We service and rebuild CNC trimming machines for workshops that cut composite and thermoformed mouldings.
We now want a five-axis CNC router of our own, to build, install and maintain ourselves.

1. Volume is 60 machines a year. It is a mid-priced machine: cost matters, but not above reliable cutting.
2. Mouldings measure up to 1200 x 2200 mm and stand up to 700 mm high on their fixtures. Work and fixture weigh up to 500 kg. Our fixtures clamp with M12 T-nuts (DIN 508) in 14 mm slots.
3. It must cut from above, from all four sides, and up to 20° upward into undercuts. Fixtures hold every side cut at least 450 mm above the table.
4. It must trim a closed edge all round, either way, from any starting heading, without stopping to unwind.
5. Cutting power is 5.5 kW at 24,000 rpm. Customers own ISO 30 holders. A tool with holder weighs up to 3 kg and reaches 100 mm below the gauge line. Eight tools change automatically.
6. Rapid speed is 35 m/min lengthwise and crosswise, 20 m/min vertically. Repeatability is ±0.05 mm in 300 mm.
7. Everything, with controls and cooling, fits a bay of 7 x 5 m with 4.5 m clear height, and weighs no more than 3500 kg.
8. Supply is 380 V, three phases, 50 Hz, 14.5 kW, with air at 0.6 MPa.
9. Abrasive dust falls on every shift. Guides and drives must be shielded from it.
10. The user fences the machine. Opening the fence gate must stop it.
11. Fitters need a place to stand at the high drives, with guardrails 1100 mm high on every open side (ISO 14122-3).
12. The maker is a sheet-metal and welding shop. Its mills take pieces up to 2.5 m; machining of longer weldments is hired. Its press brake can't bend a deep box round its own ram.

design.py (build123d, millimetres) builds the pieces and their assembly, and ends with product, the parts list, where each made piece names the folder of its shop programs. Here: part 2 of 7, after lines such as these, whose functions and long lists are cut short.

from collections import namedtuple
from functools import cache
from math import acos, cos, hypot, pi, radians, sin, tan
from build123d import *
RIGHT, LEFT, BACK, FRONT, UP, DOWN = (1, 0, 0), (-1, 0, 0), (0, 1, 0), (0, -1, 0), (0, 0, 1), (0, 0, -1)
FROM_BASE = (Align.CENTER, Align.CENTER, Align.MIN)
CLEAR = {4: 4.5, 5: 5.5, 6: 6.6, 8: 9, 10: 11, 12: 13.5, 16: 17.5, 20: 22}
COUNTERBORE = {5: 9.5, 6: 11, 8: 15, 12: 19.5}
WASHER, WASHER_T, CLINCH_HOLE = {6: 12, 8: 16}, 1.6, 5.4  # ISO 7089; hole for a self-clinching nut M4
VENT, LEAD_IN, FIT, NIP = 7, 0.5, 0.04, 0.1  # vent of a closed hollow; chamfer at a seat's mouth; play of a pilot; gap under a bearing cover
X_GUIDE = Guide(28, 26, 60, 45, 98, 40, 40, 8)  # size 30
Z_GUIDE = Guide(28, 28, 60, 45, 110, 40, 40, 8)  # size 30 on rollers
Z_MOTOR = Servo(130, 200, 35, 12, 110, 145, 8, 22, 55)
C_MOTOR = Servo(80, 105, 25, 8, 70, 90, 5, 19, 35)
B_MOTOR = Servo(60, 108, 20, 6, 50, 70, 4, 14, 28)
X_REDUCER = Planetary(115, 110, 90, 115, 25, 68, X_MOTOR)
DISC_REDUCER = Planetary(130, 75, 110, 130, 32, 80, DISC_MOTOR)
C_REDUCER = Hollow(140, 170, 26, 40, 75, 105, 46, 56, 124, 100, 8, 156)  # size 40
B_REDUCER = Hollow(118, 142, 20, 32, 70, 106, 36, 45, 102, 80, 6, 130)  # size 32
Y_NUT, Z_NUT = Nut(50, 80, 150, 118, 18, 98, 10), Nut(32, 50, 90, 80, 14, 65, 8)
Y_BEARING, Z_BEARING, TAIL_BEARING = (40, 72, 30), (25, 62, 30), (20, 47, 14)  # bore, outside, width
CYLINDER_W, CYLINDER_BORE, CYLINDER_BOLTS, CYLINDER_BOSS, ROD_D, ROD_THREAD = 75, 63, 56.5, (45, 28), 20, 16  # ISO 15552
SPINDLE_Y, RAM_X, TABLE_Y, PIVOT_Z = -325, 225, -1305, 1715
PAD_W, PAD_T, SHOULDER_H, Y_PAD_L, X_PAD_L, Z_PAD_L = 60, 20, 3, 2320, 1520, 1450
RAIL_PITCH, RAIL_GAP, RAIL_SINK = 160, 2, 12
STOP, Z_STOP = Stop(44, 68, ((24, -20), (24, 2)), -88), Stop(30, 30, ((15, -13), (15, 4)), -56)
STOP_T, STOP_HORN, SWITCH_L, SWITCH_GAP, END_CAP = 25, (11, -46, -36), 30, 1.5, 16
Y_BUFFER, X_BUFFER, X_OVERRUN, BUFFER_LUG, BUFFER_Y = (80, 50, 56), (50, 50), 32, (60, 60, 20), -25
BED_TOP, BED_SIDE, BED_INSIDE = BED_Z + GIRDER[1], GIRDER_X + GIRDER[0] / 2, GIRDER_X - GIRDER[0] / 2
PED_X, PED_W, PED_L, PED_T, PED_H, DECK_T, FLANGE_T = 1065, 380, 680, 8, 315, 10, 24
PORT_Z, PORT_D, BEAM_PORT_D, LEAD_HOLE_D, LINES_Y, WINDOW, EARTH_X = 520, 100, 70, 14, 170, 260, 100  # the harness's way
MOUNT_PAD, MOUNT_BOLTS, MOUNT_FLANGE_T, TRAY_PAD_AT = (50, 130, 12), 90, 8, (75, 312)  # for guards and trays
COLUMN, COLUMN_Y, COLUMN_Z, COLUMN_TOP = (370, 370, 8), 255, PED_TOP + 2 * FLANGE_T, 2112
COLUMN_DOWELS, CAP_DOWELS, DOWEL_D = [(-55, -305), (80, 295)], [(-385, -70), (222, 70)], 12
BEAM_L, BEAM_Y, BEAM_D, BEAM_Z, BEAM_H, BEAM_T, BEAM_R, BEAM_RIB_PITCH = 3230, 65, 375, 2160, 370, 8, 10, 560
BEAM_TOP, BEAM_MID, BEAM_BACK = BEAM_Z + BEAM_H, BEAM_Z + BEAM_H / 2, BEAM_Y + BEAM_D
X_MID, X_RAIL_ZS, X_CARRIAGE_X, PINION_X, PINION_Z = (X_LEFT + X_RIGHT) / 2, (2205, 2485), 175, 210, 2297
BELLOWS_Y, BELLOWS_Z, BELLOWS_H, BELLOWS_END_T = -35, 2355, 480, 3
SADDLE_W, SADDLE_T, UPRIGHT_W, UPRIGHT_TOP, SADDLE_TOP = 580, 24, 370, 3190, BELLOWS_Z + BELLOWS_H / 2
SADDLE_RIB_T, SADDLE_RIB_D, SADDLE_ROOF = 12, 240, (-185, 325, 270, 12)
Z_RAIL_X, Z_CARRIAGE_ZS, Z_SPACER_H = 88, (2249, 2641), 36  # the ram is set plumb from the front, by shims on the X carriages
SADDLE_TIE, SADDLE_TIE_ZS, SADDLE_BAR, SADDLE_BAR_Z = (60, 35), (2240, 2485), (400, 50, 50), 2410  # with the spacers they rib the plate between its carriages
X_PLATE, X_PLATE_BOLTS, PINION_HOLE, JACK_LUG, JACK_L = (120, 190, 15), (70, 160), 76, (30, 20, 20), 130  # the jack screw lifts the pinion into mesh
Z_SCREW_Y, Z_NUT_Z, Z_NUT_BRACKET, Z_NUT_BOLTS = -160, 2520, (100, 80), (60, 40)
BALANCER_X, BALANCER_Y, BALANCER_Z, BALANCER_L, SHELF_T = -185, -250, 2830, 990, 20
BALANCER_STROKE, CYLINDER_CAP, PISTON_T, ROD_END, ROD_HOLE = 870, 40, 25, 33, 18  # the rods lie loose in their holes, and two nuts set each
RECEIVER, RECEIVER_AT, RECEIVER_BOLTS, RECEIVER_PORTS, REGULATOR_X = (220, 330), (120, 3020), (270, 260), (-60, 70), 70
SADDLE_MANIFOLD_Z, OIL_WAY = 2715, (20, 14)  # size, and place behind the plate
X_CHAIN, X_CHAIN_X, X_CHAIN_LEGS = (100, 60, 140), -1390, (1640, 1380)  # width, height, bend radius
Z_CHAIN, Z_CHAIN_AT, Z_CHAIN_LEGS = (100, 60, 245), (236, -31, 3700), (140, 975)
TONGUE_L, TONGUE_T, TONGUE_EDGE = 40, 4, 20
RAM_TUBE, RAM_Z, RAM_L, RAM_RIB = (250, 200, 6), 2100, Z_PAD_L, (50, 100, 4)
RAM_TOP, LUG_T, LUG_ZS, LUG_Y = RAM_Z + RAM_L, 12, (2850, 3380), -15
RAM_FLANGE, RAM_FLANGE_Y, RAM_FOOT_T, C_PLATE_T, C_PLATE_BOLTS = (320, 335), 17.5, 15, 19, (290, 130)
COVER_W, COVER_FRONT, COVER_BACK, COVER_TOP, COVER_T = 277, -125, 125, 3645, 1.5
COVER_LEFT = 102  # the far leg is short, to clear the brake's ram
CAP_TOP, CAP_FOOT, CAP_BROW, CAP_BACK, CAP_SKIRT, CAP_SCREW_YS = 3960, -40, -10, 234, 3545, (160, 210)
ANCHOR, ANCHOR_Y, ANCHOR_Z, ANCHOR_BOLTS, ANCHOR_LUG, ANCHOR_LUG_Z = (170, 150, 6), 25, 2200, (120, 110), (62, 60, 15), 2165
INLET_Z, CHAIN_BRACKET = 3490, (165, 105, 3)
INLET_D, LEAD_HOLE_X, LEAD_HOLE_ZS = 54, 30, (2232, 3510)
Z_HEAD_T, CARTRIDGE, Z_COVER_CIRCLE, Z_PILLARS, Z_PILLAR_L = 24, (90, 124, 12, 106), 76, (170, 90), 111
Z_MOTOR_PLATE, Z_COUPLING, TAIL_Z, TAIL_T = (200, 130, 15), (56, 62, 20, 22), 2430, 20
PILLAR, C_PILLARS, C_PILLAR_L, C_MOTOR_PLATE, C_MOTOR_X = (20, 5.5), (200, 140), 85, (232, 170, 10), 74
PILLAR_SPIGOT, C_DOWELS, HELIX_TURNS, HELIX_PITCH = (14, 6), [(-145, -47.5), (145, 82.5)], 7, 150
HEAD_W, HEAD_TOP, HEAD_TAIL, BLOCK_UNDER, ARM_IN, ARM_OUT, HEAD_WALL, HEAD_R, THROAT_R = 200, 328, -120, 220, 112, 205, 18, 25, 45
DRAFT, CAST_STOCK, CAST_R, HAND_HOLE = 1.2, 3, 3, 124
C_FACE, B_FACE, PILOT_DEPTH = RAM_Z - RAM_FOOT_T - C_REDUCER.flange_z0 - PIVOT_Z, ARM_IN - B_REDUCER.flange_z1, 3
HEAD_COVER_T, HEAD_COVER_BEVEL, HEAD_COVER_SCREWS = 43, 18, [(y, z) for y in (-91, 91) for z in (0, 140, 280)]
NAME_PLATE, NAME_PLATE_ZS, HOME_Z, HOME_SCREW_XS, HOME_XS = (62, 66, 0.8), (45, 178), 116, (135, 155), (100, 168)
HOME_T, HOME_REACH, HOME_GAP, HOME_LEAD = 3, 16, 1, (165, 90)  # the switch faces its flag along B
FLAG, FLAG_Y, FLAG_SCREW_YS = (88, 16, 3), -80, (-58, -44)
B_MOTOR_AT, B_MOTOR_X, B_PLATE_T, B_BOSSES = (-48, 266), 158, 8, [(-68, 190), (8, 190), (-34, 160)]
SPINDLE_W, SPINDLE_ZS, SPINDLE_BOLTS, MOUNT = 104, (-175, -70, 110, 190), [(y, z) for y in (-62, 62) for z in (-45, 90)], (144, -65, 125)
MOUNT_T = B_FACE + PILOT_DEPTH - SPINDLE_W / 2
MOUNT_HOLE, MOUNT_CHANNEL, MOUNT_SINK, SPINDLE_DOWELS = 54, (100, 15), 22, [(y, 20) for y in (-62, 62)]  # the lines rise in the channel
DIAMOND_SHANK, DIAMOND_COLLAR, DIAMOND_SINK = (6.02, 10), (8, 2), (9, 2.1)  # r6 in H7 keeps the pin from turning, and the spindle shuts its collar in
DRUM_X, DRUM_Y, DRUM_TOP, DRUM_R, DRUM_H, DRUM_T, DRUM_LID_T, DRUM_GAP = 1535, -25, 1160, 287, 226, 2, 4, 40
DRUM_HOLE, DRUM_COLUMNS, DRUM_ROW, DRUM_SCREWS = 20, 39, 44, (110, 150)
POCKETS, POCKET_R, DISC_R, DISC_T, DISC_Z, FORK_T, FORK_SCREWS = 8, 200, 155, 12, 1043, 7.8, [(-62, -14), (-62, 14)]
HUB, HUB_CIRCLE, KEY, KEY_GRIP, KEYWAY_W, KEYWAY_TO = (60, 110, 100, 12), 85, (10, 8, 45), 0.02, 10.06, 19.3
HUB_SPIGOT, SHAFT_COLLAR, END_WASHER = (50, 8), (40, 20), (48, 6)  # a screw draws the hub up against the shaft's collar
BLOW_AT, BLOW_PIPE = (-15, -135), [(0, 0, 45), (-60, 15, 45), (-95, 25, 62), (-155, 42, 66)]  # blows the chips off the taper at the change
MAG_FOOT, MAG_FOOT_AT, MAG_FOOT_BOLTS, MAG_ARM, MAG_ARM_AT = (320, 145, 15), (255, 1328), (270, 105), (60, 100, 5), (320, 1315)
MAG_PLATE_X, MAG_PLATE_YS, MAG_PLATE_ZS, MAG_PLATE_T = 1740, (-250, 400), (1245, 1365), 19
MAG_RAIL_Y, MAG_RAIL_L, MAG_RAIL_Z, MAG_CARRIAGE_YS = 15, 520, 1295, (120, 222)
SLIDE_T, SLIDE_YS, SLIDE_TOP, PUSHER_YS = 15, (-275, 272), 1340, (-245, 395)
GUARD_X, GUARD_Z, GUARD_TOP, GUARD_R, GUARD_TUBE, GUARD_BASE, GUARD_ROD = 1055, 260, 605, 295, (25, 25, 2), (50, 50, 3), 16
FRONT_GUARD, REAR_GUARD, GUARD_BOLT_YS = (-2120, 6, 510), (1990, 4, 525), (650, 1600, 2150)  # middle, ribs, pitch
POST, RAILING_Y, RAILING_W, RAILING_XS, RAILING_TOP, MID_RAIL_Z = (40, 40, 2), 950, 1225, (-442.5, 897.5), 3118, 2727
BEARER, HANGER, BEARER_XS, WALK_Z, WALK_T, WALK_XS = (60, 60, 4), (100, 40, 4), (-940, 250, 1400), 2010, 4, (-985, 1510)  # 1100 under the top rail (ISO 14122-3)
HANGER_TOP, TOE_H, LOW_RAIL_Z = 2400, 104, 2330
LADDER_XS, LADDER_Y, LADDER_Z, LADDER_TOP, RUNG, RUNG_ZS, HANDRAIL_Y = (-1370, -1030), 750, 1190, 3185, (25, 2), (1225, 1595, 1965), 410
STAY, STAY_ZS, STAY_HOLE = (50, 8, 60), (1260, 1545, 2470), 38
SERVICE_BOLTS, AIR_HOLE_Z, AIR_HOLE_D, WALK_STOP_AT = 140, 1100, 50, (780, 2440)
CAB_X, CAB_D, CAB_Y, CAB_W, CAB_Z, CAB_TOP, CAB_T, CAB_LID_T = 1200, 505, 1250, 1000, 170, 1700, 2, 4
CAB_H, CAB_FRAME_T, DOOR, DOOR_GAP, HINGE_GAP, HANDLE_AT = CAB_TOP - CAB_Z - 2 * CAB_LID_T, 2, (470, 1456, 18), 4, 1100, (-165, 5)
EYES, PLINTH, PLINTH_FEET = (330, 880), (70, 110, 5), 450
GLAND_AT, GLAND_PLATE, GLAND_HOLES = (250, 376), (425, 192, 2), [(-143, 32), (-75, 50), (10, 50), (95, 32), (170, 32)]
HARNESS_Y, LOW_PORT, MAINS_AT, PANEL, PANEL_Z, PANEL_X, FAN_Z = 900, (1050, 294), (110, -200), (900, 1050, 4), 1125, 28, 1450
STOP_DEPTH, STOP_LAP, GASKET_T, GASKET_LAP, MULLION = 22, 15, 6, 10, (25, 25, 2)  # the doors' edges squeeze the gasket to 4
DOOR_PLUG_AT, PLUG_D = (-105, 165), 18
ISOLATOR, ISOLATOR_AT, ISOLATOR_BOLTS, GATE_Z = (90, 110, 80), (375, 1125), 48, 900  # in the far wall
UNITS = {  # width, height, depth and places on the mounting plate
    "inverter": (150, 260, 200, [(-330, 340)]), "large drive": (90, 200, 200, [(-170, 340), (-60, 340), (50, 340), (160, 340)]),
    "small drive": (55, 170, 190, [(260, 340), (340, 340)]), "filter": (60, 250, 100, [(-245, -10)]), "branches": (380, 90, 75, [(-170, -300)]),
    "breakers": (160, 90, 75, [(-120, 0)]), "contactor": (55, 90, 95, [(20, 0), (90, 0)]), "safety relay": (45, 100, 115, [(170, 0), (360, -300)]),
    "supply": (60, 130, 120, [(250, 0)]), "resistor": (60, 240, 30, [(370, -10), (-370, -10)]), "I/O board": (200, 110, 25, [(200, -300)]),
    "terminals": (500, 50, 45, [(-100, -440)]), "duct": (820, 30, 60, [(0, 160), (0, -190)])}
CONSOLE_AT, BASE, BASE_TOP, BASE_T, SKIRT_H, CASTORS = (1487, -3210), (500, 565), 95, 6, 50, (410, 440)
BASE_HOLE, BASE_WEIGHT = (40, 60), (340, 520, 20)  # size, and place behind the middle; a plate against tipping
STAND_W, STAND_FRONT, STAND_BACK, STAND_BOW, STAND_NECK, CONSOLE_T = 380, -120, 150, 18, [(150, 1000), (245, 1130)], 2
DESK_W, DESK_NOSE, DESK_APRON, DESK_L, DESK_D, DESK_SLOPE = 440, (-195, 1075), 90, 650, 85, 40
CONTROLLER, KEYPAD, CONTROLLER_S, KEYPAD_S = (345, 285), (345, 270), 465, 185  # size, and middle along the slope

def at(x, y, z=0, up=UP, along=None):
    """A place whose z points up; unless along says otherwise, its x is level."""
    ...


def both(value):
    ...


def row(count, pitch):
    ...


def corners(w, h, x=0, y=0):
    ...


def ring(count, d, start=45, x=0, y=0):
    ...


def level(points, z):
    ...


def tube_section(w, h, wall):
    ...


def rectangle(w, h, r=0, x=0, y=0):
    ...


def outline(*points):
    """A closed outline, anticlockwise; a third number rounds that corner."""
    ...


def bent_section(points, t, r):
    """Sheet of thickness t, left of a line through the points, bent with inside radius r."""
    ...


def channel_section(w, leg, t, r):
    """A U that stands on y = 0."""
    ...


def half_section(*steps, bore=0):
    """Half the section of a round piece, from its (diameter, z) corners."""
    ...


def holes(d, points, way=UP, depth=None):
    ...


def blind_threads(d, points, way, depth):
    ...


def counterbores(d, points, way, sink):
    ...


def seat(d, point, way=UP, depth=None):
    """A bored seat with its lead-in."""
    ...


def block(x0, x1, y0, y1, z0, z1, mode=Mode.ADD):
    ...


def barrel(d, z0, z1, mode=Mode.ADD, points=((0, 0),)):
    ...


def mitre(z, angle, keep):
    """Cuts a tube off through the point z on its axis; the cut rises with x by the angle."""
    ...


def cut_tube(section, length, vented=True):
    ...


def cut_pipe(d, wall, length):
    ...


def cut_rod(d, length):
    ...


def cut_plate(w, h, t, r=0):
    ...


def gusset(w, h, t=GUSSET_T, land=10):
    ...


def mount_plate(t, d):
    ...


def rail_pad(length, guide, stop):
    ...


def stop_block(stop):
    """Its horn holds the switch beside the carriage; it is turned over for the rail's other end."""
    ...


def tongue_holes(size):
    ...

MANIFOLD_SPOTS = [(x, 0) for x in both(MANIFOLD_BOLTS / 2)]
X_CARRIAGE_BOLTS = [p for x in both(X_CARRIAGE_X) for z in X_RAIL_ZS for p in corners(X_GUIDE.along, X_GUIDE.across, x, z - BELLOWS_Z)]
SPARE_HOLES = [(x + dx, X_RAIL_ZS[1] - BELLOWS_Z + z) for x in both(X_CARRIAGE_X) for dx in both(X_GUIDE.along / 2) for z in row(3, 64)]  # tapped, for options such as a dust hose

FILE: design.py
Z_CARRIAGE_BOLTS = [p for x in both(Z_RAIL_X) for z in Z_CARRIAGE_ZS for p in corners(Z_GUIDE.across, Z_GUIDE.along, x, z - BELLOWS_Z)]
Z_NUT_SPOTS = corners(*Z_NUT_BOLTS, 0, Z_NUT_Z + Z_NUT_BRACKET[1] / 2 - BELLOWS_Z)
X_PLATE_SPOTS = corners(*X_PLATE_BOLTS, PINION_X, PINION_Z - BELLOWS_Z)
RECEIVER_SPOTS = corners(*RECEIVER_BOLTS, 0, RECEIVER_AT[1] - BELLOWS_Z)


@cache
def make_saddle_plate():
    w, h, neck, top = SADDLE_W / 2, BELLOWS_H / 2, UPRIGHT_W / 2, UPRIGHT_TOP - BELLOWS_Z
    with BuildPart() as part:
        extrude(outline((-w, -h), (w, -h), (w, h), (neck, h, 12), (neck, top, 12), (-neck, top, 12), (-neck, h, 12), (-w, h)), SADDLE_T)
        extrude(rectangle(200, 320, 40, 0, top - 260), SADDLE_T, mode=Mode.SUBTRACT)
        counterbores(8, level(X_CARRIAGE_BOLTS, SADDLE_T), UP, 9)
        holes(CLEAR[8], Z_CARRIAGE_BOLTS)
        holes(CLEAR[12], Z_NUT_SPOTS)
        holes(PINION_HOLE, [(PINION_X, PINION_Z - BELLOWS_Z)])
        holes(8, X_PLATE_SPOTS + RECEIVER_SPOTS)
        blind_threads(8, level(SPARE_HOLES, SADDLE_T), UP, 12)
        holes(5, [(x, SADDLE_MANIFOLD_Z - BELLOWS_Z) for x, _ in MANIFOLD_SPOTS])
    return part.part


def make_saddle_tie():
    return cut_plate(2 * Z_RAIL_X - Z_GUIDE.width, *SADDLE_TIE)


@cache
def make_saddle_bar():
    """Its ends meet the X buffers."""
    length, deep, h = SADDLE_BAR
    with BuildPart() as part:
        block(-length / 2, length / 2, 0, deep, -h / 2, h / 2)
        holes(OIL_WAY[0], [(0, OIL_WAY[1])])
    return part.part


X_PLATE_SINK = 9


def x_plate_slots():
    """They let the plate rise, to set the mesh."""
    with BuildSketch() as sketch:
        with Locations(*corners(*X_PLATE_BOLTS)):
            SlotOverall(12, CLEAR[8], 90)
    return sketch.sketch


@cache
def make_x_motor_plate():
    w, h, t = X_PLATE
    with BuildPart() as part:
        extrude(rectangle(w, h, 6), t)
        seat(X_REDUCER.pilot, (0, 0, t))
        counterbores(8, ring(4, X_REDUCER.circle), DOWN, X_PLATE_SINK)
        extrude(x_plate_slots(), t, mode=Mode.SUBTRACT)
    return part.part


@cache
def make_jack_lug():
    w, reach, t = JACK_LUG
    with BuildPart() as part:
        block(-w / 2, w / 2, -reach, 0, 0, t)
        holes(8, [(0, -X_PLATE[2] / 2)])
    return part.part


ROOF_Z = SADDLE_TOP + 1
ROOF_TOP = ROOF_Z + SADDLE_ROOF[3]
X_CHAIN_Z = BEAM_TOP + X_CHAIN[1] / 2 + X_CHAIN[2]
X_CHAIN_TOP, Z_CHAIN_REAR, CROSSING_Z = X_CHAIN_Z + X_CHAIN[2], Z_CHAIN_AT[1] + Z_CHAIN[2], 2662


@cache
def make_saddle_roof():
    left, right, deep, t = SADDLE_ROOF
    with BuildPart() as part:
        extrude(outline((left, 0), (SADDLE_W / 2, 0), (SADDLE_W / 2, BEAM_Y + 10), (right, BEAM_Y + 45), (right, deep, 10), (left, deep, 10)), t)
        extrude(rectangle(30, 2 * OIL_WAY[0], 5), t, mode=Mode.SUBTRACT)
        holes(6, [(REGULATOR_X + x, RECEIVER_AT[0]) for x in both(SERVICE_BOLTS / 2)])
    return part.part


@cache
def make_saddle_rib():
    h = UPRIGHT_TOP - ROOF_TOP
    with BuildPart() as part:
        extrude(outline((0, 0), (SADDLE_RIB_D + 25, 0), (SADDLE_RIB_D + 25, 110), (SADDLE_RIB_D, 140), (SADDLE_RIB_D, h - 220), (100, h - 12), (0, h - 12)), SADDLE_RIB_T)
        holes(70, [(LINES_Y, X_CHAIN_TOP - ROOF_TOP), (Z_CHAIN_REAR - 5, CROSSING_Z - ROOF_TOP)])
        holes(36, [(40, 40)])
    return part.part


@cache
def make_chain_shelf():
    with BuildPart() as part:
        extrude(rectangle(100, X_CHAIN[0] + 10, 0, -50), 10)
        holes(5, [(-30, y) for y in tongue_holes(X_CHAIN)])
    return part.part


def chain_cup(reach, h, t):
    """Three walls round the end of the Z chain, open toward -x."""
    half = Z_CHAIN[1] / 2 + t
    return extrude(bent_section([(0, -half), (reach, -half), (reach, half), (0, half)], t, t), h)


@cache
def make_chain_box():
    with BuildPart() as part:
        chain_cup(Z_CHAIN_AT[0] + Z_CHAIN[0] / 2 + 8 - UPRIGHT_W / 2, Z_CHAIN_AT[2] - Z_CHAIN_LEGS[1] - ROOF_TOP, 3)
        holes(CLEAR[5], [(Z_CHAIN_AT[0] - UPRIGHT_W / 2 + x, Z_CHAIN[1] / 2, Z_CHAIN_AT[2] - Z_CHAIN_LEGS[1] - TONGUE_L / 2 - ROOF_TOP) for x in tongue_holes(Z_CHAIN)], BACK, 4)
    return part.part


@cache
def make_balancer_shelf():
    with BuildPart() as part:
        extrude(outline((-40, -42, 8), (40, -42, 8), (40, -BALANCER_Y - SADDLE_T), (-10, -BALANCER_Y - SADDLE_T), (-40, 100)), SHELF_T)
        holes(CYLINDER_BOSS[0] + 1, [(0, 0)])
        holes(CLEAR[8], corners(CYLINDER_BOLTS, CYLINDER_BOLTS))
    return part.part


def make_shelf_gusset():
    return gusset(160, 160)


@cache
def make_z_spacer():
    """A rib on the saddle's face, under two carriages."""
    span = Z_CARRIAGE_ZS[1] - Z_CARRIAGE_ZS[0]
    with BuildPart() as part:
        extrude(rectangle(Z_GUIDE.width, span + 80), Z_SPACER_H)
        holes(CLEAR[8], [p for y in both(span / 2) for p in corners(Z_GUIDE.across, Z_GUIDE.along, 0, y)])
    return part.part


@cache
def make_z_nut_bracket():
    (w, t), reach = Z_NUT_BRACKET, -Z_SCREW_Y - SADDLE_T
    with BuildPart() as part:
        block(-w / 2, w / 2, -w / 2, reach, 0, t)
        seat(Z_NUT.body, (0, 0, t))
        blind_threads(Z_NUT.bolt, level(ring(6, Z_NUT.circle, 0), t), UP, 20)
        blind_threads(12, [(x, reach, z) for x, z in corners(*Z_NUT_BOLTS, 0, t / 2)], BACK, 24)
    return part.part


# ---- Ram

INLET_Y, Z_AXIS_Y = Z_CHAIN_AT[1] - Z_CHAIN[2] - SPINDLE_Y, Z_SCREW_Y - SPINDLE_Y
ANCHOR_SPOTS = corners(*ANCHOR_BOLTS, ANCHOR_Y, ANCHOR_Z)
C_PLATE_SPOTS = [(x, RAM_FLANGE_Y + y) for x in both(C_PLATE_BOLTS[0] / 2) for y in row(3, C_PLATE_BOLTS[1])]


@cache
def make_ram_tube():
    with BuildPart() as part:
        extrude(tube_section(*RAM_TUBE), RAM_L)
        holes(INLET_D, [(RAM_TUBE[0] / 2, INLET_Y, INLET_Z - RAM_Z)], RIGHT, RAM_TUBE[2] + 1)
        holes(LEAD_HOLE_D, [(LEAD_HOLE_X, RAM_TUBE[1] / 2, z - RAM_Z) for z in LEAD_HOLE_ZS], BACK, RAM_TUBE[2] + 1)
    return part.part


def make_ram_rib():
    return cut_tube(RAM_RIB, RAM_L, False)


def make_z_pad():
    return rail_pad(Z_PAD_L, Z_GUIDE, Z_STOP)


@cache
def make_z_stop_block():
    with BuildPart() as part:
        add(stop_block(Z_STOP))
        blind_threads(6, [(0, BUFFER_Y, STOP_T / 2)], LEFT, 9)
    return part.part


@cache
def make_ram_foot():
    with BuildPart() as part:
        extrude(rectangle(*RAM_FLANGE, 6, 0, RAM_FLANGE_Y), RAM_FOOT_T)
        extrude(rectangle(RAM_TUBE[0] - 14, RAM_TUBE[1] - 14, 8), RAM_FOOT_T, mode=Mode.SUBTRACT)
        holes(10, C_PLATE_SPOTS)
        holes(DOWEL_D, C_DOWELS)
    return part.part


@cache
def make_ram_head():
    w, back = COVER_W / 2 - COVER_T, CAP_BACK - 4
    with BuildPart() as part:
        block(-w, w, -RAM_TUBE[1] / 2 - 5, back, 0, Z_HEAD_T)
        extrude(rectangle(150, 120, 30), Z_HEAD_T, mode=Mode.SUBTRACT)
        seat(CARTRIDGE[0], (0, Z_AXIS_Y, Z_HEAD_T))
        holes(8, ring(4, CARTRIDGE[3], 45, 0, Z_AXIS_Y) + corners(*Z_PILLARS, 0, Z_AXIS_Y))
        holes(PILLAR_SPIGOT[0], level(corners(*Z_PILLARS, 0, Z_AXIS_Y), Z_HEAD_T), UP, PILLAR_SPIGOT[1] + 0.5)
        for side in both(1):
            blind_threads(6, [(side * w, y, Z_HEAD_T / 2) for y in CAP_SCREW_YS], (side, 0, 0), 14)
    return part.part


@cache
def make_tail_plate():
    w = Z_RAIL_X - RAM_RIB[0] / 2
    with BuildPart() as part:
        block(-w, w, RAM_TUBE[1] / 2 - Z_AXIS_Y, RAM_TUBE[1] / 2 + RAM_RIB[1] - Z_AXIS_Y, 0, TAIL_T)
        holes(TAIL_BEARING[1] - 7, [(0, 0)])
        seat(TAIL_BEARING[1], (0, 0, TAIL_T), UP, TAIL_BEARING[2] + 1)  # the bearing floats, as the screw grows with heat
    return part.part


@cache
def make_cover_lug():
    with BuildPart() as part:
        extrude(rectangle(50, 50, 5), LUG_T)
        holes(6, [(0, 0)])
    return part.part


@cache
def anchor_plate(t, d):
    with BuildPart() as part:
        extrude(rectangle(*ANCHOR[:2], 6), t)
        holes(d, corners(*ANCHOR_BOLTS))
    return part.part


def make_anchor_pad():
    return anchor_plate(LUG_T, 8)


def make_anchor_plate():
    return anchor_plate(ANCHOR[2], CLEAR[8])


@cache
def make_anchor_lug():
    reach, w, t = ANCHOR_LUG
    with BuildPart() as part:
        extrude(outline((0, -w / 2), (reach, -w / 2, 15), (reach, w / 2, 15), (0, w / 2)), t)
        holes(ROD_HOLE, [(-BALANCER_X - COVER_W / 2 - ANCHOR[2], 0)])
    return part.part


@cache
def make_ram_cover():
    half = COVER_W / 2
    with BuildPart() as part:
        extrude(bent_section([(-half, COVER_LEFT), (-half, COVER_FRONT), (half, COVER_FRONT), (half, COVER_BACK)], COVER_T, 2), COVER_TOP - RAM_Z)
        holes(CLEAR[6], [(0, LUG_Y, z - RAM_Z) for z in LUG_ZS], RIGHT)
        holes(CLEAR[8], [(0, y, z - RAM_Z) for y, z in ANCHOR_SPOTS], RIGHT)
        holes(INLET_D, [(COVER_W / 2, INLET_Y, INLET_Z - RAM_Z)], RIGHT, COVER_T + 1)
    return part.part


CAP_LINE = [(CAP_BACK, CAP_TOP), (CAP_BROW, CAP_TOP), (CAP_FOOT, COVER_TOP), (COVER_FRONT + 4, COVER_TOP)]


@cache
def make_cap_hood():
    with BuildPart() as part:
        extrude(bent_section([(y, z - COVER_TOP) for y, z in CAP_LINE], COVER_T, 2), COVER_W / 2 - COVER_T, both=True)
    return part.part


CAP_BACK_H = CAP_TOP - COVER_T - RAM_TOP - Z_HEAD_T - 2


def make_cap_back():
    return cut_plate(COVER_W - 2 * COVER_T, CAP_BACK_H, COVER_T)


@cache
def make_cap_side():
    points = [(COVER_BACK + 1, CAP_SKIRT), (CAP_BACK, CAP_SKIRT), (CAP_BACK, CAP_TOP), (CAP_BROW, CAP_TOP, 3.5), (CAP_FOOT, COVER_TOP), (COVER_BACK + 1, COVER_TOP)]
    with BuildPart() as part:
        extrude(outline(*[(y, z - COVER_TOP, *r) for y, z, *r in points]), COVER_T)
        holes(CLEAR[6], [(y, RAM_TOP + Z_HEAD_T / 2 - COVER_TOP) for y in CAP_SCREW_YS])
    return part.part


BRACKET_Z = INLET_Z - 35


@cache
def make_chain_bracket():
    with BuildPart() as part:
        chain_cup(*CHAIN_BRACKET)
        holes(CLEAR[5], [(Z_CHAIN_AT[0] - COVER_W / 2 + x, -Z_CHAIN[1] / 2, Z_CHAIN_AT[2] - Z_CHAIN_LEGS[0] - TONGUE_L / 2 - BRACKET_Z) for x in tongue_holes(Z_CHAIN)], FRONT, 4)
    return part.part


@cache
def make_cartridge():
    spigot, rim, t, circle = CARTRIDGE
    spigot, low = spigot - FIT, t - Z_BEARING[2] - 8
    with BuildPart() as part:
        revolve(half_section((spigot - 2 * LEAD_IN, low), (spigot, low + LEAD_IN), (spigot, 0), (rim, 0), (rim, t - 1), (rim - 2, t), bore=Z_BEARING[1] - 10), Axis.Z)
        seat(Z_BEARING[1], (0, 0, t), UP, Z_BEARING[2] - NIP)
        holes(CLEAR[8], ring(4, circle))
        blind_threads(5, level(ring(4, Z_COVER_CIRCLE, 0), t), UP, 12)
    return part.part


@cache
def make_z_bearing_cover():
    rim = Z_COVER_CIRCLE + 14
    with BuildPart() as part:
        revolve(half_section((rim, 0), (rim, 7), (rim - 2, 8), bore=48), Axis.Z)
        holes(CLEAR[5], ring(4, Z_COVER_CIRCLE, 0))
    return part.part


@cache
def make_z_pillar():
    """Its spigots centre the motor plate on the screw."""
    (d, wall), spigot, reach = PILLAR, PILLAR_SPIGOT[0] - FIT, PILLAR_SPIGOT[1]
    foot = [(spigot - 2 * LEAD_IN, -reach), (spigot, LEAD_IN - reach), (spigot, 0), (d, 0)]
    with BuildPart() as part:
        revolve(half_section(*foot, *[(size, Z_PILLAR_L - z) for size, z in foot[::-1]], bore=d - 2 * wall), Axis.Z)
    return part.part


def make_c_pillar():
    return cut_pipe(*PILLAR, C_PILLAR_L)


@cache
def make_z_motor_plate():
    w, h, t = Z_MOTOR_PLATE
    with BuildPart() as part:
        extrude(rectangle(w, h, 8), t)
        seat(Z_MOTOR.pilot, (0, 0, t))
        holes(Z_MOTOR.screw, ring(4, Z_MOTOR.circle))
        holes(CLEAR[8], corners(*Z_PILLARS))
        holes(PILLAR_SPIGOT[0], corners(*Z_PILLARS), DOWN, PILLAR_SPIGOT[1] + 0.5)
    return part.part


@cache
def make_c_plate():
    with BuildPart() as part:
        extrude(rectangle(*RAM_FLANGE, 6, 0, RAM_FLANGE_Y), C_PLATE_T)
        seat(C_REDUCER.body, (0, 0, C_PLATE_T))
        holes(6, ring(8, C_REDUCER.flange_circle, 22.5))
        holes(8, corners(*C_PILLARS))
        holes(CLEAR[10], C_PLATE_SPOTS)
        holes(DOWEL_D, C_DOWELS)
    return part.part


@cache
def make_c_motor_plate():
    w, h, t = C_MOTOR_PLATE
    with BuildPart() as part:
        extrude(rectangle(w, h, 8), t)
        holes(C_REDUCER.bore + 4, [(0, 0)])
        seat(C_MOTOR.pilot, (C_MOTOR_X, 0, t))
        holes(C_MOTOR.screw, ring(4, C_MOTOR.circle, 45, C_MOTOR_X))
        holes(CLEAR[10], corners(*C_PILLARS))  # oversize, to tension the belt
    return part.part


@cache
def sleeve(unit):
    """Pressed 0.08 tight into the output; the input shaft turns clear of it."""
    flange, seat_d, tube = unit.bore + 13, unit.bore - 1.92, unit.bore - 2.5
    steps = [(flange, 0), (flange, 3), (seat_d, 3), (seat_d, 22), (tube, 24), (tube, unit.length + 2), (tube - 2, unit.length + 3)]
    with BuildPart() as part:
        revolve(half_section(*steps, bore=unit.bore - 6), Axis.Z)
    return part.part


def make_c_sleeve():
    return sleeve(C_REDUCER)


def make_b_sleeve():
    return sleeve(B_REDUCER)


# ---- Head

def head_outline(inset=0, r=HEAD_R):
    """The arm seen along B: a round foot, straight flanks and a top that falls from the parting."""
    half, top = HEAD_W / 2 - inset, HEAD_TOP - inset
    eaves = top - half * tan(radians(DRAFT)) * (not inset)
    with BuildSketch() as sketch:
        add(outline((-half, 0), (half, 0), (half, eaves, r), *[(0, top)] * (not inset), (-half, eaves, r)))
        Circle(half)
    return sketch.sketch


def drafted(*points, depth=HEAD_W / 2 + 5, mode=Mode.ADD):
    """An outline in x and z, drawn out to both sides of the parting with draft."""
    with BuildPart(mode=Mode.PRIVATE) as half:
        extrude(Plane.XZ * outline(*points), depth, taper=DRAFT)
        mirror(about=Plane.XZ)
    add(half.part, mode=mode)


@cache
def cast_boss(d, h, fall=0):
    """A boss on z = 0 with a fillet at its root; on a drafted wall its skirt falls and runs out."""
    rim = d / 2 + CAST_R + 1 + fall
    with BuildPart(mode=Mode.PRIVATE) as part:
        revolve(Plane.XZ * outline((0, -fall - 1), (rim, -fall - 1), (rim, -fall), (d / 2, 0, CAST_R), (d / 2, h), (0, h)), Axis.Z)
    return part.part


@cache
def head_outside():
    """The casting as it leaves the sand, with stock on the cover's face and on both bosses."""
    out, low, top, slope = ARM_OUT + CAST_STOCK + 2, -HEAD_W / 2 - 10, C_FACE + PILOT_DEPTH + CAST_STOCK + 1.5, 2
    with BuildPart() as bosses:
        add(Pos(0, 0, HEAD_TOP) * cast_boss(C_REDUCER.output + 20, top + 5 - HEAD_TOP, 3))
        add(at(ARM_IN + slope, 0, 0, LEFT) * cast_boss(B_REDUCER.flange + 8, 12, 3))
        drafted((ARM_IN - CAST_STOCK - 1.5, low), (out, low), (out, top), (HEAD_TAIL, top), (HEAD_TAIL, BLOCK_UNDER), (ARM_IN - CAST_STOCK - 1.5, BLOCK_UNDER), mode=Mode.INTERSECT)
    with BuildPart() as part:
        drafted((ARM_IN + slope, low), (out, low), (out, top), (HEAD_TAIL, top), (HEAD_TAIL, BLOCK_UNDER, 8), (ARM_IN + slope, BLOCK_UNDER, THROAT_R))
        extrude(Plane.YZ * head_outline(), 2 * out, both=True, mode=Mode.INTERSECT)
        add(bosses.part)
    return part.part


@cache
def head_room(reach=20):
    """What the core takes up; its three prints stand out by reach."""
    floor, under, ceiling = ARM_IN + 16, BLOCK_UNDER + 12, HEAD_TOP - HEAD_WALL - 2
    with BuildPart() as part:
        extrude(Plane.YZ.offset(floor) * head_outline(HEAD_WALL, 12), ARM_OUT + reach - floor)
        fillet(part.edges().group_by(Axis.X)[0], CAST_R)
        extrude(Plane.YZ.offset(HEAD_TAIL + 14) * rectangle(HEAD_W - 2 * HEAD_WALL, ceiling - under, 12, 0, (ceiling + under) / 2), floor - HEAD_TAIL)
        fillet(part.edges().group_by(Axis.X)[0], CAST_R)
        with Locations(*[at(floor, y, z, RIGHT) for y, z in B_BOSSES]):
            add(cast_boss(22, B_MOTOR_X + 2 - floor), mode=Mode.SUBTRACT)
        barrel(HAND_HOLE, BLOCK_UNDER - reach, under + 1)
        with Locations(at(ARM_IN - reach, 0, 0, RIGHT)):
            Cylinder(B_REDUCER.body / 2 - CAST_STOCK, reach + 17, align=FROM_BASE)
    return part.part


C_SCREW_Z = HEAD_TOP - HEAD_WALL + 1


@cache
def make_head_arm():
    with BuildPart() as part:
        add(head_outside())
        add(head_room(), mode=Mode.SUBTRACT)
        split(bisect_by=Plane.YZ.offset(ARM_OUT), keep=Keep.BOTTOM)
        split(bisect_by=Plane.XY.offset(C_FACE + PILOT_DEPTH), keep=Keep.BOTTOM)
        holes(B_REDUCER.flange + 12, [(ARM_IN - 10, 0, 0)], LEFT, 10)
        seat(B_REDUCER.body, (ARM_IN, 0, 0), LEFT, 20)
        holes(6, [(ARM_IN, y, z) for y, z in ring(8, B_REDUCER.flange_circle, 22.5)], LEFT, 18)
        holes(C_REDUCER.output, [(0, 0, C_FACE + PILOT_DEPTH)], UP, PILOT_DEPTH)
        holes(C_REDUCER.bore - 2, [(0, 0, C_FACE)], UP, 45)
        holes(CLEAR[8], level(ring(8, C_REDUCER.circle, 22.5), C_FACE), UP, 45)
        holes(COUNTERBORE[8], level(ring(8, C_REDUCER.circle, 22.5), C_SCREW_Z - 5), DOWN, 5)
        for y, z in B_BOSSES:
            holes(22, [(B_MOTOR_X + 3, y, z)], RIGHT, 3)
        blind_threads(6, [(B_MOTOR_X, y, z) for y, z in B_BOSSES], RIGHT, 14)
        blind_threads(5, [(ARM_OUT, y, z) for y, z in HEAD_COVER_SCREWS], RIGHT, 14)
        blind_threads(4, [(x, -HEAD_W / 2, HOME_Z) for x in HOME_SCREW_XS], FRONT, 12)
        holes(CLEAR[8], [(HOME_LEAD[0], -HEAD_W / 2, HOME_LEAD[1])], FRONT, HEAD_WALL + 1)
    return part.part


COVER_SINK = 18


@cache
def make_head_cover():
    with BuildPart() as part:
        extrude(head_outline(0.5), HEAD_COVER_T)
        chamfer(part.edges().group_by(Axis.Z)[-1], HEAD_COVER_BEVEL)
        extrude(head_outline(HEAD_COVER_BEVEL + 6, 12), HEAD_COVER_T - 4, mode=Mode.SUBTRACT)
        counterbores(5, level(HEAD_COVER_SCREWS, HEAD_COVER_T), UP, HEAD_COVER_T - COVER_SINK)
    return part.part


def make_name_plate():
    return cut_plate(*NAME_PLATE, 5)


@cache
def make_b_motor_plate():
    y, z = B_MOTOR_AT
    with BuildPart() as part:
        extrude(outline((-80, 178, 8), (-45, 146, 8), (-22, 146, 8), (19, 180, 8), (19, 204, 8), (y + 33, 236, 8), (y + 33, z + 33, 6), (-80, z + 33, 6)), B_PLATE_T)
        seat(B_MOTOR.pilot, (y, z, 0), DOWN)
        holes(B_MOTOR.screw, ring(4, B_MOTOR.circle, 45, y, z))
        with BuildSketch():
            with Locations(*B_BOSSES):
                SlotOverall(12, CLEAR[6], 90)  # to tension the belt
        extrude(amount=B_PLATE_T, mode=Mode.SUBTRACT)
    return part.part


def mount_channel(r=0):
    """Open at the mount's upper edge."""
    length = MOUNT[2] + 20
    return rectangle(MOUNT_CHANNEL[0], length, r, 0, length / 2)


@cache
def make_spindle_mount():
    w, low, high = MOUNT
    with BuildPart() as part:
        extrude(rectangle(w, high - low, 10, 0, (high + low) / 2), MOUNT_T)
        holes(B_REDUCER.output, [(0, 0, MOUNT_T)], UP, PILOT_DEPTH)
        holes(MOUNT_HOLE, [(0, 0)])
        counterbores(6, ring(8, B_REDUCER.circle, 22.5), DOWN, MOUNT_SINK)
        extrude(mount_channel(10), MOUNT_CHANNEL[1], mode=Mode.SUBTRACT)
        holes(8, SPINDLE_BOLTS)
        holes(6, SPINDLE_DOWELS)
        holes(DIAMOND_SINK[0], SPINDLE_DOWELS[1:], DOWN, DIAMOND_SINK[1])
        blind_threads(4, [(y, HOME_Z, MOUNT_T) for y in FLAG_SCREW_YS], UP, 9)
    return part.part


@cache
def make_home_bracket():
    """The arm's flank is y = 0."""
    inner, outer = HOME_XS
    with BuildPart() as part:
        extrude(bent_section([(outer, 0), (inner, 0), (inner, -HOME_REACH - 12)], HOME_T, HOME_T), 9, both=True)
        holes(CLEAR[4], [(x, 0) for x in HOME_SCREW_XS], BACK, HOME_T + 1)
        holes(8.5, [(inner, -HOME_REACH)], LEFT, HOME_T + 1)
    return part.part


@cache
def make_home_flag():
    with BuildPart() as part:
        extrude(rectangle(*FLAG[:2], 3, FLAG_Y), FLAG[2])
        holes(CLEAR[4], [(y, 0) for y in FLAG_SCREW_YS])
    return part.part


# ---- Magazine

MAG_ARM_X, SLIDE_X = PED_X + COLUMN[0] / 2 + MAG_FOOT[2], MAG_PLATE_X - X_GUIDE.height - SLIDE_T
PUSHER_X, PUSHER_BOLTS = MAG_PLATE_X + MAG_PLATE_T + CYLINDER_W / 2, corners(PUSHER_YS[1] - PUSHER_YS[0] - 40, 56)
MAG_CARRIAGE_BOLTS = [p for y in MAG_CARRIAGE_YS for p in corners(X_GUIDE.along, X_GUIDE.across, y, MAG_RAIL_Z)]


@cache
def make_magazine_foot():
    with BuildPart() as part:
        extrude(rectangle(*MAG_FOOT[:2], 10), MAG_FOOT[2])
        holes(CLEAR[8], corners(*MAG_FOOT_BOLTS))
        holes(AIR_HOLE_D, [(-20, 0)])
    return part.part


def make_magazine_arm():
    return cut_tube(MAG_ARM, MAG_PLATE_X - MAG_ARM_X)


def make_arm_gusset():
    return gusset(150, 170)


@cache
def make_magazine_plate():
    """x runs along the bed, y up from the rail."""
    with BuildPart() as part:
        block(*MAG_PLATE_YS, *[z - MAG_RAIL_Z for z in MAG_PLATE_ZS], 0, MAG_PLATE_T)
        holes(8, [(MAG_RAIL_Y + y, 0) for y in row(4, RAIL_PITCH)])
        holes(6, [(sum(PUSHER_YS) / 2 + y, z) for y, z in PUSHER_BOLTS])
    return part.part


@cache
def make_slide_plate():
    (front, back), low = SLIDE_YS, DRUM_TOP + SLIDE_T
    with BuildPart() as part:
        extrude(outline((front, low + 60), (front + 110, low), (back - 110, low), (back, low + 70), (back, SLIDE_TOP, 10), (front, SLIDE_TOP)), SLIDE_T)
        holes(CLEAR[8], MAG_CARRIAGE_BOLTS)
    return part.part


@cache
def make_slide_link():
    with BuildPart() as part:
        extrude(outline((SLIDE_X - PUSHER_X, -45), (37, -45, 10), (37, 45, 10), (SLIDE_X - PUSHER_X, 45)), SLIDE_T)
        holes(ROD_HOLE, [(0, 0)])
    return part.part

@cache
def make_slide_shelf():
    reach = SLIDE_X + SLIDE_T - DRUM_X
    with BuildPart() as part:
        extrude(outline((-75, -90, 20), (reach, -135), (reach, 135), (-75, 90, 20)), SLIDE_T)
        seat(DISC_REDUCER.pilot, (0, 0, SLIDE_T))
        holes(CLEAR[8], ring(4, DISC_REDUCER.circle))
        holes(5, corners(*DRUM_SCREWS))
    return part.part


def make_slide_gusset():
    return gusset(70, 150)


@cache
def make_drum_lid():
    reach = 2 * DRUM_R
    with BuildPart() as part:
        barrel(2 * DRUM_R, 0, DRUM_LID_T)
        edge = [(-r * cos(radians(DRUM_GAP)), r * sin(radians(DRUM_GAP))) for r in (reach, 130)]
        extrude(outline(*edge, *[(x, -y) for x, y in edge[::-1]]), DRUM_LID_T, mode=Mode.SUBTRACT)
        holes(HUB[0] + 10, [(0, 0)])
        holes(18, ring(4, DISC_REDUCER.circle))
        holes(CLEAR[5], corners(*DRUM_SCREWS))
        holes(8.5, [BLOW_AT])
    return part.part


def drum_holes():
    """Angle and height of each perforation; every second column is staggered."""
    step = (360 - 2 * DRUM_GAP) / (DRUM_COLUMNS + 1)
    return [(angle, DRUM_H / 2 + z) for k, angle in enumerate(row(DRUM_COLUMNS, step)) for z in row(4 + k % 2, DRUM_ROW - 4)]


@cache
def make_drum():
    with BuildPart() as part:
        revolve(Rot(0, 0, DRUM_GAP - 180) * half_section((2 * DRUM_R, 0), (2 * DRUM_R, DRUM_H), bore=2 * (DRUM_R - DRUM_T)), Axis.Z, 360 - 2 * DRUM_GAP)
        with Locations(*[Rot(0, 0, angle) * at(DRUM_R, 0, z, RIGHT) for angle, z in drum_holes()]):
            Hole(DRUM_HOLE / 2, DRUM_T + 1)
    return part.part


HUB_SCREW_Z = 60


@cache
def make_hub():
    (d, rim, length, t), spigot, low = HUB, HUB_SPIGOT[0] - FIT, -HUB_SPIGOT[1]
    with BuildPart() as part:
        revolve(half_section((spigot - 2 * LEAD_IN, low), (spigot, low + LEAD_IN), (spigot, 0), (rim, 0), (rim, t), (d, t), (d, length - 1), (d - 2, length), bore=DISC_REDUCER.shaft), Axis.Z)
        block(0, KEYWAY_TO, -KEYWAY_W / 2, KEYWAY_W / 2, low, length, Mode.SUBTRACT)
        holes(8, ring(4, HUB_CIRCLE))
        holes(8, [(0, d / 2, HUB_SCREW_Z)], BACK, d / 2)
        holes(8, [(d / 2, 0, HUB_SCREW_Z)], RIGHT, d / 2)
    return part.part


@cache
def make_end_washer():
    with BuildPart() as part:
        barrel(END_WASHER[0], 0, END_WASHER[1])
        holes(CLEAR[12], [(0, 0)])
    return part.part


@cache
def make_disc():
    with BuildPart() as part:
        barrel(2 * DISC_R, 0, DISC_T)
        seat(HUB_SPIGOT[0], (0, 0, DISC_T))
        holes(CLEAR[8], ring(4, HUB_CIRCLE))
        holes(6, [tuple(Vector(POCKET_R + x, y).rotate(Axis.Z, 360 * k / POCKETS)) for k in range(POCKETS) for x, y in FORK_SCREWS])
    return part.part


# ---- Guards, platform and ladder

GUARD_ROOT = BED_SIDE + MOUNT_PAD[2] + MOUNT_FLANGE_T + GUARD_BASE[0]


def guard_length(guard):
    return (guard[1] - 1) * guard[2] + GUARD_TUBE[0]


def guard_bolts(guard):
    return [SPINDLE_Y + s for y in GUARD_BOLT_YS for s in both(y) if abs(SPINDLE_Y + s - guard[0]) < guard_length(guard) / 2]


def make_guard_flange():
    return mount_plate(MOUNT_FLANGE_T, CLEAR[8])


def make_front_guard_base():
    return cut_tube(GUARD_BASE, guard_length(FRONT_GUARD), False)


def make_rear_guard_base():
    return cut_tube(GUARD_BASE, guard_length(REAR_GUARD), False)


@cache
def make_guard_rib():
    reach, rise = GUARD_X - GUARD_ROOT, GUARD_TOP - GUARD_Z
    with BuildPart() as part:
        with BuildLine(Plane.XZ) as path:
            FilletPolyline((0, 0), (reach, 0), (reach, rise), radius=GUARD_R)
        sweep(Plane.YZ * tube_section(*GUARD_TUBE), path.line)
    return part.part


def make_front_guard_rail():
    return cut_tube(GUARD_TUBE, guard_length(FRONT_GUARD), False)


def make_rear_guard_rail():
    return cut_tube(GUARD_TUBE, guard_length(REAR_GUARD), False)


def make_front_guard_rod():
    return cut_rod(GUARD_ROD, guard_length(FRONT_GUARD))


def make_rear_guard_rod():
    return cut_rod(GUARD_ROD, guard_length(REAR_GUARD))


EDGE_Y = RAILING_Y - POST[1] / 2 - BEARER[0] / 2
POST_Z, POST_PITCH = WALK_Z - BEARER[1], (RAILING_W - POST[0]) / 2
WALK_Y = BEAM_BACK + HANGER[1]
EDGE_XS, WALK_W = (RAILING_XS[0] - RAILING_W / 2, RAILING_XS[1] + RAILING_W / 2), RAILING_Y - POST[1] / 2 - WALK_Y
LOW_RAIL_Y = RAILING_Y - POST[1]


def make_hanger():
    return cut_tube(HANGER, HANGER_TOP - POST_Z, False)


def make_bearer():
    return cut_tube(BEARER, EDGE_Y - BEARER[0] / 2 - WALK_Y)


def make_platform_edge():
    return cut_tube(BEARER, EDGE_XS[1] - EDGE_XS[0], False)


@cache
def make_walkway():
    """Its edges are folded up as toe boards; its paint is gritted against slipping"""
    with BuildPart() as part:
        extrude(Plane.YZ * channel_section(WALK_W, TOE_H, WALK_T, WALK_T), (WALK_XS[1] - WALK_XS[0]) / 2, both=True)
    return part.part


def make_toe_plate():
    return cut_plate(WALK_W, TOE_H, WALK_T, 8)


def make_low_rail():
    return cut_tube(POST, EDGE_XS[1] - EDGE_XS[0], False)


def make_end_rail():
    return cut_tube(POST, LOW_RAIL_Y - POST[1] / 2 - BEAM_BACK)


@cache
def post(length, start=0, end=0):
    """A square tube from z = 0, its ends square or mitred."""
    with BuildPart() as part:
        extrude(tube_section(*POST), length + POST[0], both=True)
        mitre(0, start, Keep.TOP)
        mitre(length, end, Keep.BOTTOM)
    return part.part


def make_corner_post():
    return post(RAILING_TOP - POST[0] / 2 - POST_Z, 0, 45)


def make_middle_post():
    return post(RAILING_TOP - POST[0] - POST_Z)


def make_top_rail():
    return post(2 * POST_PITCH, -45, 45)


def make_knee_rail():
    return cut_tube(POST, POST_PITCH - POST[0])


def make_long_stile():
    return post(LADDER_TOP - POST[0] / 2 - LADDER_Z, 0, 45)


def make_short_stile():
    return post(WALK_Z - LADDER_Z)


def make_handrail():
    return post(LADDER_Y - HANDRAIL_Y, -45, 45)


def make_handrail_post():
    return post(LADDER_TOP - POST[0] / 2 - BEAM_TOP, 0, 45)


def make_rung():
    return cut_pipe(*RUNG, LADDER_XS[1] - LADDER_XS[0] - POST[0])


STAY_REACH = LADDER_Y - POST[1] / 2 - BEAM_BACK


@cache
def make_ladder_stay():
    w, t, ear = STAY
    with BuildPart() as part:
        extrude(bent_section([(-ear, 0), (t / 2, 0), (t / 2, STAY_REACH)], t, 10), w / 2, both=True)
        holes(CLEAR[8], [(-STAY_HOLE, 0)], BACK)
    return part.part


# ---- Cabinet

GLAND_SCREWS = [(x, y) for x in row(3, GLAND_PLATE[0] / 2 - 10) for y in both(GLAND_PLATE[1] / 2 - 10)]
FAN_SCREWS, ISOLATOR_SCREWS = corners(170, 170), corners(ISOLATOR_BOLTS, ISOLATOR_BOLTS)


@cache
def make_cabinet_shell():
    """Open toward +x; z = 0 is its lower edge."""
    low, leg, half = CAB_Z + CAB_LID_T, CAB_D - CAB_FRAME_T, CAB_W / 2
    with BuildPart() as part:
        extrude(bent_section([(leg, half), (0, half), (0, -half), (leg, -half)], CAB_T, 2), CAB_H)
        extrude(at(GLAND_AT[0], -half, GLAND_AT[1] - low, FRONT) * rectangle(GLAND_PLATE[0] - 40, GLAND_PLATE[1] - 40, 8), 5, both=True, mode=Mode.SUBTRACT)
        holes(CLEAR[5], [(GLAND_AT[0] + x, -half, GLAND_AT[1] - low + z) for x, z in GLAND_SCREWS], FRONT, 3)
        holes(PORT_D, [(0, HARNESS_Y - CAB_Y, PORT_Z - low), (0, LOW_PORT[0] - CAB_Y, LOW_PORT[1] - low)], LEFT, 3)
        holes(22, [(ISOLATOR_AT[0], half, ISOLATOR_AT[1] - low)], BACK, 3)
        holes(CLEAR[4], [(ISOLATOR_AT[0] + x, half, ISOLATOR_AT[1] - low + z) for x, z in ISOLATOR_SCREWS], BACK, 3)
        holes(16.5, [(ISOLATOR_AT[0], half, GATE_Z - low)], BACK, 3)
        for z in (FAN_Z, GLAND_AT[1]):
            holes(150, [(CAB_D / 2, half, z - low)], BACK, 3)
            holes(CLINCH_HOLE, [(CAB_D / 2 + x, half, z - low + v) for x, v in FAN_SCREWS], BACK, 3)
    return part.part


@cache
def make_cabinet_floor():
    with BuildPart() as part:
        extrude(rectangle(CAB_D, CAB_W, 3), CAB_LID_T)
        holes(32.5, [MAINS_AT])
    return part.part


@cache
def make_cabinet_roof():
    with BuildPart() as part:
        extrude(rectangle(CAB_D, CAB_W, 3), CAB_LID_T)
        holes(CLEAR[12], corners(*EYES))
    return part.part


@cache
def make_door_frame():
    with BuildPart() as part:
        extrude(rectangle(CAB_W, CAB_H), CAB_FRAME_T)
        extrude(rectangle(2 * DOOR[0] + 3 * DOOR_GAP, DOOR[1] + 2 * DOOR_GAP, 3), CAB_FRAME_T, mode=Mode.SUBTRACT)
    return part.part


@cache
def door(lock_x, lock_z, d):
    """A pan with four flanges, whose corners are closed by a run of weld before painting."""
    w, h, deep = DOOR
    bend, seam = CAB_T + 2, CAB_T + 0.2
    with BuildPart() as part:
        for plane, across, along in ((Plane.XY, w, h), (Plane((0, 0, 0), UP, LEFT), h, w)):
            extrude(plane * channel_section(across, deep, CAB_T, 2), along / 2 - bend, both=True)
            for side in both(1):
                extrude(plane * rectangle(CAB_T, deep - bend, 0, side * (across - CAB_T) / 2, (deep + bend) / 2), along / 2 - seam, both=True)
        holes(d, [(lock_x, 0, lock_z)], FRONT)
    return part.part


@cache
def door_ring(w, h, t, lap):
    """It lies behind the edges of both doors, and reaches in past them by lap."""
    with BuildPart() as part:
        extrude(rectangle(w, h, 2), t)
        for x in both((DOOR[0] + DOOR_GAP) / 2):
            extrude(rectangle(DOOR[0] - 2 * lap, DOOR[1] - 2 * lap, 8, x), t, mode=Mode.SUBTRACT)
    return part.part


def make_door_stop():
    return door_ring(CAB_W - 2 * CAB_T, CAB_H, CAB_T, STOP_LAP)


def make_mullion():
    return cut_tube(MULLION, CAB_H)


def make_left_door():
    return door(*DOOR_PLUG_AT, PLUG_D)


def make_right_door():
    return door(*HANDLE_AT, 22.5)


@cache
def make_plinth():
    with BuildPart() as part:
        extrude(tube_section(*PLINTH), CAB_D / 2, both=True)
        holes(CLEAR[12], [(0, -PLINTH[1] / 2, z) for z in both(PLINTH_FEET / 2)], FRONT, PLINTH[2] + 1)
    return part.part


@cache
def make_gland_plate():
    with BuildPart() as part:
        extrude(rectangle(*GLAND_PLATE[:2], 4), GLAND_PLATE[2])
        holes(CLEAR[5], GLAND_SCREWS)
        for x, d in GLAND_HOLES:
            holes(d, [(x, 18)])
    return part.part


def unit_screws(kind):
    w, h, _, spots = UNITS[kind]
    ears = [(x, 0) for x in both(w / 2 + 8)] if w > 3 * h else [(0, y) for y in both(h / 2 + 8)]
    return [(u + x, v + y) for u, v in spots for x, y in ears]


PANEL_SCREWS = [p for kind in UNITS for p in unit_screws(kind)]


@cache
def make_mounting_plate():
    """Its face lies at y = 0, its flanges point to +y."""
    w, h, t = PANEL
    with BuildPart() as part:
        extrude(channel_section(w, PANEL_X - CAB_T, t, t), h / 2, both=True)
        holes(4, [(u, 0, v) for u, v in PANEL_SCREWS], FRONT)
    return part.part


# ---- Console, measured from the middle of its base

SLOPE = Vector(cos(radians(DESK_SLOPE)), sin(radians(DESK_SLOPE)))
DESK_NORMAL = Vector(-SLOPE.Y, SLOPE.X)
DESK_TOP = Vector(DESK_NOSE) + SLOPE * DESK_L
DESK_BACK, DESK_LOW = DESK_TOP - DESK_NORMAL * DESK_D, DESK_NOSE[1] - DESK_APRON


def belly(y):
    """Height of the desk's underside."""
    return DESK_BACK.Y + (y - DESK_BACK.X) * tan(radians(DESK_SLOPE))


BELLY_Y = DESK_BACK.X - (DESK_BACK.Y - DESK_LOW) / tan(radians(DESK_SLOPE))
STAND_LINE = [(STAND_BACK, BASE_TOP), *STAND_NECK, (320, belly(320))]
STAND_FRONT_H = round(belly(STAND_FRONT - STAND_BOW)) - 1 - BASE_TOP


@cache
def make_console_base():
    w, length = BASE
    with BuildPart() as part:
        extrude(Plane.YZ * bent_section([(length / 2, -SKIRT_H), (length / 2, 0), (-length / 2, 0), (-length / 2, -SKIRT_H)], BASE_T, 8), w / 2, both=True)
        extrude(Plane.XZ * rectangle(w - 110, 24, 10, 0, -SKIRT_H), length, both=True, mode=Mode.SUBTRACT)
        holes(CLEAR[10], corners(*CASTORS))
        holes(BASE_HOLE[0], [(0, BASE_HOLE[1])])
    return part.part


@cache
def make_base_weight():
    with BuildPart() as part:
        extrude(rectangle(*BASE_WEIGHT[:2], 20), BASE_WEIGHT[2])
        holes(BASE_HOLE[0] + 20, [(0, BASE_HOLE[1])])
    return part.part


@cache
def make_stand_side():
    with BuildPart() as part:
        extrude(outline((STAND_FRONT, BASE_TOP), *STAND_LINE, (STAND_FRONT, belly(STAND_FRONT))), CONSOLE_T)
        holes(18, [(85, 850)])
    return part.part


def bow():
    """Outer radius and angle of the stand's bowed front."""
    half = STAND_W / 2 - CONSOLE_T
    r = round((half**2 + STAND_BOW**2) / (2 * STAND_BOW), -1)
    return r, 2 * (90 - acos(half / r) * 180 / pi)


@cache
def make_stand_front():
    r, angle = bow()
    with BuildPart() as part:
        revolve(Rot(0, 0, -90 - angle / 2) * half_section((2 * r, 0), (2 * r, STAND_FRONT_H), bore=2 * (r - CONSOLE_T)), Axis.Z, angle)
    return part.part


@cache
def make_stand_back():
    (y, z), (y0, z0) = STAND_LINE[-1], STAND_LINE[-2]
    with BuildPart() as part:
        extrude(bent_section([*STAND_LINE[:-1], (y + (y0 - y) * 0.02, z + (z0 - z) * 0.02)], CONSOLE_T, 3), STAND_W / 2 - CONSOLE_T, both=True)
    return part.part


def on_desk(s):
    """A place on the desk's face, s up the slope, in the desk's own coordinates."""
    p = Vector(DESK_NOSE) + SLOPE * s
    return at(p.X, p.Y, 0, tuple(DESK_NORMAL), UP)


def panel_screws(size):
    return corners(size[0] - 16, size[1] - 16)


@cache
def make_desk():
    """x runs back, y up, z across."""
    with BuildPart() as part:
        extrude(bent_section([tuple(DESK_BACK)[:2], tuple(DESK_TOP)[:2], DESK_NOSE, (DESK_NOSE[0], DESK_LOW)], CONSOLE_T, 18), DESK_W / 2 - CONSOLE_T, both=True)
        for s, size in ((CONTROLLER_S, CONTROLLER), (KEYPAD_S, KEYPAD)):
            extrude(on_desk(s) * rectangle(size[0] - 32, size[1] - 32, 4), 5, both=True, mode=Mode.SUBTRACT)
            with Locations(*[on_desk(s) * Pos(x, y) for x, y in panel_screws(size)]):
                Hole(CLINCH_HOLE / 2, CONSOLE_T + 1)
    return part.part
